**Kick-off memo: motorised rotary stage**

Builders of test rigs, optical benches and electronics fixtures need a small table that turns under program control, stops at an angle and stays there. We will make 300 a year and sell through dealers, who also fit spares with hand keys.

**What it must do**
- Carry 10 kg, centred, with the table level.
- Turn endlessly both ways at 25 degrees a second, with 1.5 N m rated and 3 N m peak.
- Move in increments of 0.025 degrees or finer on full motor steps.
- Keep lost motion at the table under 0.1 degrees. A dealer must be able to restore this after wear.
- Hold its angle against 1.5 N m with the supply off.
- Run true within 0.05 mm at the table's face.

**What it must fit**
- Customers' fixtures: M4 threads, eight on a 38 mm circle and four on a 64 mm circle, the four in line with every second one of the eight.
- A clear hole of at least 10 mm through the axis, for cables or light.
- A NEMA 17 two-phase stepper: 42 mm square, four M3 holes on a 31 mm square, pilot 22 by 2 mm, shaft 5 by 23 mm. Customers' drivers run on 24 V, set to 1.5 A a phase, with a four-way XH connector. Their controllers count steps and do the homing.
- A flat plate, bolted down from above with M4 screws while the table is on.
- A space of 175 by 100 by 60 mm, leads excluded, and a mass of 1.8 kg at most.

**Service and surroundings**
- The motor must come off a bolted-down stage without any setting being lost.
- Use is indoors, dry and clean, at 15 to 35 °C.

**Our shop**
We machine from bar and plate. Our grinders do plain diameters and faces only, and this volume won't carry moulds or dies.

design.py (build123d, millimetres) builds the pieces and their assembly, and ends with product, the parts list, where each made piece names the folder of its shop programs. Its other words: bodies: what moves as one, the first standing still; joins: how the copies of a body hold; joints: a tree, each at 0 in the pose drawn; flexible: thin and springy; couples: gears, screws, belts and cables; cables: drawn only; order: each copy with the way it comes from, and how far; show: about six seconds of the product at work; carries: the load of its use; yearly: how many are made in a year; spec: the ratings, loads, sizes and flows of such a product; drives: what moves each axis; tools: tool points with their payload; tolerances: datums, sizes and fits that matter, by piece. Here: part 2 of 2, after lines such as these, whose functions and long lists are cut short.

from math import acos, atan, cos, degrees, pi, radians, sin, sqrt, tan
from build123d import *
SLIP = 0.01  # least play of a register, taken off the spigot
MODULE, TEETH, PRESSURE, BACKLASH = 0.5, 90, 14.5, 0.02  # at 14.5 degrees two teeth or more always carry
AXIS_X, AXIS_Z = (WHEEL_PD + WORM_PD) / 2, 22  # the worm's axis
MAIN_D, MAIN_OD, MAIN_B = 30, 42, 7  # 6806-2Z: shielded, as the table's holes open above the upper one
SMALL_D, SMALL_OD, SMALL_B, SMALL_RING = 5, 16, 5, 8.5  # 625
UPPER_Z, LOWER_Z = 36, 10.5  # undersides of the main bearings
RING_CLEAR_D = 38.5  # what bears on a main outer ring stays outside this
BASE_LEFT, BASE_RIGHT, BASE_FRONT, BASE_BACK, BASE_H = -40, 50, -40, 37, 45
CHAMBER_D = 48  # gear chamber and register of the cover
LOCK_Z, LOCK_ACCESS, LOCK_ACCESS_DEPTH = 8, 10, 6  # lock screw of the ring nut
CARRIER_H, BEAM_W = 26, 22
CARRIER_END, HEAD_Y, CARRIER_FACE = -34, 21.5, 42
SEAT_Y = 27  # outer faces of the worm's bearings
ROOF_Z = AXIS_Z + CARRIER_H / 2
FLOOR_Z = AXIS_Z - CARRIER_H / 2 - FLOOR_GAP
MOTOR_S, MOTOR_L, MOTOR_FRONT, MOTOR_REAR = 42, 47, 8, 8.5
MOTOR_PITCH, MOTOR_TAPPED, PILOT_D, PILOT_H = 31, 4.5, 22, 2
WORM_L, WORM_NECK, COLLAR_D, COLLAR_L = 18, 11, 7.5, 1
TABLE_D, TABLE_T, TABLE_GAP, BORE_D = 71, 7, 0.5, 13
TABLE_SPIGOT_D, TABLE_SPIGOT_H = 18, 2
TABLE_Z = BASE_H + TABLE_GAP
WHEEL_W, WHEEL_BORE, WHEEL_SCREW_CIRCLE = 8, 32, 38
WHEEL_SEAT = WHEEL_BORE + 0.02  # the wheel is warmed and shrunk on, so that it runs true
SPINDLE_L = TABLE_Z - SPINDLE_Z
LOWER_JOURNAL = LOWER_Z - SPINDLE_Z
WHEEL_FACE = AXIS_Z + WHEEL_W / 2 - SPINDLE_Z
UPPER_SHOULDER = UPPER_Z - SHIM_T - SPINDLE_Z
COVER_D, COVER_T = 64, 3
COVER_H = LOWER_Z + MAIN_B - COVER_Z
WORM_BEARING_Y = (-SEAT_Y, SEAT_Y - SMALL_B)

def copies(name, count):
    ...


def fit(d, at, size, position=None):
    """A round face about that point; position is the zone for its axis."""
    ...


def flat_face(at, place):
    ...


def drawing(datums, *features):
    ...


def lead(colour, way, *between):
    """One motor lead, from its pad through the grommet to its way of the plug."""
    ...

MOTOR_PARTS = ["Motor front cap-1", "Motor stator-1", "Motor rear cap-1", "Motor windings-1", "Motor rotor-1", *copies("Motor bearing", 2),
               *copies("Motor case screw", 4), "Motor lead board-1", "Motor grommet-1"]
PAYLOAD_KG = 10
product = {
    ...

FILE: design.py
    # Locking compound holds the plug's setting. It also goes on the wheel, coupling and mesh screws, which have no join here
    "joins": [["Worm plug-1", "Worm carrier-1", "glue"], ["Worm wheel-1", "Spindle-1", "press"]],
    "joints": [
        {"name": "table", "type": "hinge", "on": "base", "moves": "table", "at": [0, 0, AXIS_Z], "axis": [0, 0, 1]},
        {"name": "worm", "type": "hinge", "on": "base", "moves": "worm", "at": [AXIS_X, 0, AXIS_Z], "axis": [0, 1, 0]},
    ],
    "couples": [{"follows": "worm", "drive": "table", "ratio": -TEETH, "between": ["Worm-1", "Worm wheel-1"]}],
    # At 1.5 A the motor gives 0.28 N m at 375 rpm. The worm passes 13 to 27% of it, so the table gets 3.3 N m or more.
    # A jam at the motor's full 2 A (0.38 N m) puts 410 N on two teeth: 225 MPa at their roots, where the bronze yields at about 350.
    "drives": [{"joint": "table", "by": ["Motor stator-1", "Motor rotor-1"], "rated": 1.5, "peak": 3, "speed": 25}],
    "tools": [{"on": "Table-1", "at": [0, 0, TABLE_Z + TABLE_T], "payload_kg": PAYLOAD_KG}],
    "carries": [{"on": ["Table-1"], "newtons": 10 * PAYLOAD_KG}],
    # Supply: 24 V, 3 A from the host, whose stop button cuts it, to an outside two-phase chopper driver, set to 1.5 A a phase.
    # Motor: phase A on the green and black leads, phase B on the blue and red ones, 24 AWG, to the keyed plug (3 A a way).
    # The stage has no brake, encoder or sensor: the worm holds the table, and the driver counts steps.
    "cables": [
        lead("green", 0, ((-10, 111, 12), (-1, 0.1, -0.6))),
        lead("black", 1, ((-1, 107, 16), (-1, -0.7, -0.7)), ((-21, 99.5, 9), (-1, -0.2, -0.25))),
        lead("blue", 2, ((0, 106.5, 14.5), (-1, -0.7, -0.7)), ((-21, 98, 9), (-1, -0.2, -0.25))),
        lead("red", 3, ((1, 106.5, 13), (-1, -0.7, -0.7)), ((-20.5, 99, 7.5), (-1, -0.2, -0.25))),
    ],
    "order": [
        {"put": ["Base-1"]},
        {"group": "spindle", "steps": [
            {"put": ["Spindle-1"]},
            {"put": ["Worm wheel-1"], "from": [0, 0, -1], "travel": 30},  # lapped with its own worm and washed; the two stay a pair
            {"put": copies("Wheel screw", 4), "from": [0, 0, 1], "travel": 30},
            {"put": ["Shim-1"], "from": [0, 0, 1], "travel": 15},
            {"put": ["Main bearing outer ring-2", "Main bearing balls-2", "Main bearing inner ring-2"], "from": [0, 0, 1], "travel": 15},
            {"put": ["Main bearing outer ring-1", "Main bearing balls-1", "Main bearing inner ring-1"], "from": [0, 0, -1], "travel": 20},
        ]},
        {"put": ["@spindle"], "from": [0, 0, -1], "travel": 50},
        {"put": ["Bottom cover-1"], "from": [0, 0, -1], "travel": 25},
        {"put": copies("Cover screw", 4), "from": [0, 0, -1], "travel": 15},
        {"put": ["Ring nut-1"], "from": [0, 0, -1], "travel": 15},
        {"put": ["Lock screw-1"], "from": [0, -1, 0], "travel": 25},
        {"group": "worm", "steps": [
            {"put": ["Worm-1"]},
            {"put": ["Worm bearing outer ring-1", "Worm bearing inner ring-1"], "from": [0, -1, 0], "travel": 10},
            {"put": ["Worm bearing outer ring-2", "Worm bearing inner ring-2"], "from": [0, 1, 0], "travel": 25},
        ]},
        {"group": "motor", "steps": [
            {"put": MOTOR_PARTS},
            {"put": ["Coupling-1"], "from": [0, -1, 0], "travel": 20},
            {"put": ["Coupling screw-2"], "from": [1, 0, 0], "travel": 10},
            {"put": ["Motor bracket-1"], "from": [0, -1, 0], "travel": 35},
            {"put": copies("Motor screw", 4), "from": [0, -1, 0], "travel": 35},
        ]},
        {"group": "plug", "steps": [
            {"put": ["Worm plug-1"]},
            {"put": ["Disc spring-1"], "from": [0, 1, 0], "travel": 10},  # seated on the pilot, hollow side out; a dab of grease keeps it there
        ]},
        {"group": "drive", "steps": [
            {"put": ["Worm carrier-1"]},
            {"put": ["@worm"], "from": [0, -1, 0], "travel": 80},
            {"put": ["@plug"], "from": [0, -1, 0], "travel": 10},  # 75 degrees on from where the worm's end play is gone, for the bearings yield too
            {"put": copies("Mesh screw", 2), "from": [1, 0, 0], "travel": 50},
            # Motor and bracket come off a mounted stage in the same way, by these four screws, and the mesh stays set.
            {"put": ["@motor"], "from": [0, 1, 0], "travel": 15},
            {"put": copies("Flange screw", 2), "path": [[0, 14.2, 0], [-8, 0, 0]]},
            {"put": ["Bracket screw-1"], "from": [0, -1, 0], "travel": 30},
            {"put": ["Coupling screw-1"], "from": [1, 0, 0], "travel": 20},
            {"put": ["Window cover-1"], "from": [0, 0, 1], "travel": 10},  # with a dead motor it comes off first, to turn the coupling by hand
            {"put": copies("Window screw", 2), "from": [0, 0, 1], "travel": 15},
        ]},
        # The drive goes in greased, as one cartridge; its two stops keep the setting if it is taken out.
        {"put": ["@drive"], "from": [1, 0, 0], "travel": 55},
        {"put": copies("Clamp plate", 2), "from": [0, 0, 1], "travel": 10},
        {"put": copies("Clamp screw", 4), "from": [0, 0, 1], "travel": 20},
        {"put": copies("End screw", 4), "from": [0, -1, 0], "travel": 15},
        {"put": ["Mesh bridge-1"], "from": [1, 0, 0], "travel": 10},
        {"put": copies("Bridge screw", 2), "from": [1, 0, 0], "travel": 15},
        {"put": ["Mesh screw-3"], "from": [1, 0, 0], "travel": 15},
        # With the clamp screws snug, the stops are backed off and the bridge's screw follows: 10 degrees take out 0.007 of backlash.
        # The mesh is set, run in and set again before the table goes on, for the table covers one clamp screw.
        {"put": ["Table-1"], "from": [0, 0, 1], "travel": 15},
        {"put": copies("Table screw", 4), "from": [0, 0, 1], "travel": 15},
        {"put": ["Motor plug-1"], "from": [0, 0, 1], "travel": 10},
    ],
    "show": [{"move": {"table": 90}, "seconds": 2}, {"move": {"table": 180}, "seconds": 2}, {"move": {"table": 0}, "seconds": 3}],
    # Inner rings sit snug; outer rings slide, so that the ring nut and the disc spring can preload the bearings.
    # The wheel's teeth run within 0.01 of its bore, the worm's thread within 0.01 of its journals, the table's face within 0.02.
    # The shim is chosen to bring the wheel's middle within 0.05 of the worm's axis.
    "tolerances": {
        "Base": drawing([(BASE_LEFT + 3, 0, 0), (0, CHAMBER_D / 2, LOCK_Z)],
                        fit(CHAMBER_D, (0, 0, LOCK_Z - 2), "H7"), fit(MAIN_OD, (0, 0, UPPER_Z + MAIN_B / 2), "H7", 0.02),
                        flat_face((0, (MAIN_OD + RING_CLEAR_D) / 4, UPPER_Z + MAIN_B), 0.05),
                        flat_face((AXIS_X, 0, ROOF_Z), 0.03), flat_face((AXIS_X, 0, FLOOR_Z), 0.03)),
        "Bottom cover": drawing([(COVER_D / 2 - 2, 0, COVER_T), ((CHAMBER_D - SLIP) / 2, 0, COVER_H / 2)],
                                fit(CHAMBER_D - SLIP, (0, 0, COVER_H / 2), "h6"), fit(MAIN_OD, (0, 0, COVER_H - MAIN_B / 2), "H7", 0.025)),
        "Spindle": drawing([(MAIN_D / 2 + 0.5, 0, UPPER_SHOULDER), (MAIN_D / 2, 0, UPPER_SHOULDER + MAIN_B / 2)],
                           fit(MAIN_D, (0, 0, UPPER_SHOULDER + MAIN_B / 2), "js5"), fit(MAIN_D, (0, 0, LOWER_JOURNAL + MAIN_B / 2), "js5", 0.01),
                           fit(WHEEL_SEAT, (0, 0, WHEEL_FACE - WHEEL_W / 2), "js5", 0.01), fit(TABLE_SPIGOT_D, (0, 0, SPINDLE_L - 1), "H7", 0.03)),
        "Worm wheel": drawing([(WHEEL_SCREW_CIRCLE / 2, 0, WHEEL_W / 2), (WHEEL_BORE / 2, 0, 0)], fit(WHEEL_BORE, (0, 0, 0), "H6")),
        "Table": drawing([(TABLE_D / 4, 5, 0), ((TABLE_SPIGOT_D - SLIP) / 2, 0, -1)],
                         fit(TABLE_SPIGOT_D - SLIP, (0, 0, -1), "h7"), flat_face((TABLE_D / 2 - 5, 0, TABLE_T), 0.02)),
        "Worm carrier": drawing([(0, 0, CARRIER_H / 2), (SMALL_OD / 2, SEAT_Y - SMALL_B / 2, 0)],
                                fit(SMALL_OD, (0, SEAT_Y - SMALL_B / 2, 0), "H7", 0.05), fit(PILOT_D - SLIP, (0, CARRIER_FACE + 1, 0), "h7", 0.05),
                                flat_face((0, 0, -CARRIER_H / 2), 0.03)),
        "Motor bracket": drawing([(-MOTOR_S / 2, 0, 0), (PILOT_D / 2, 1, 0)], fit(PILOT_D, (0, 1, 0), "H7")),
        "Worm": drawing([(COLLAR_D / 2 - 0.5, 0, SEAT_Y - SMALL_B), (SMALL_D / 2, 0, SEAT_Y - SMALL_B / 2)],
                        *[fit(SMALL_D, (0, 0, y + SMALL_B / 2), "js5") for y in WORM_BEARING_Y]),
    },
    "spec": {"grams": 1480, "volts": 24},
}
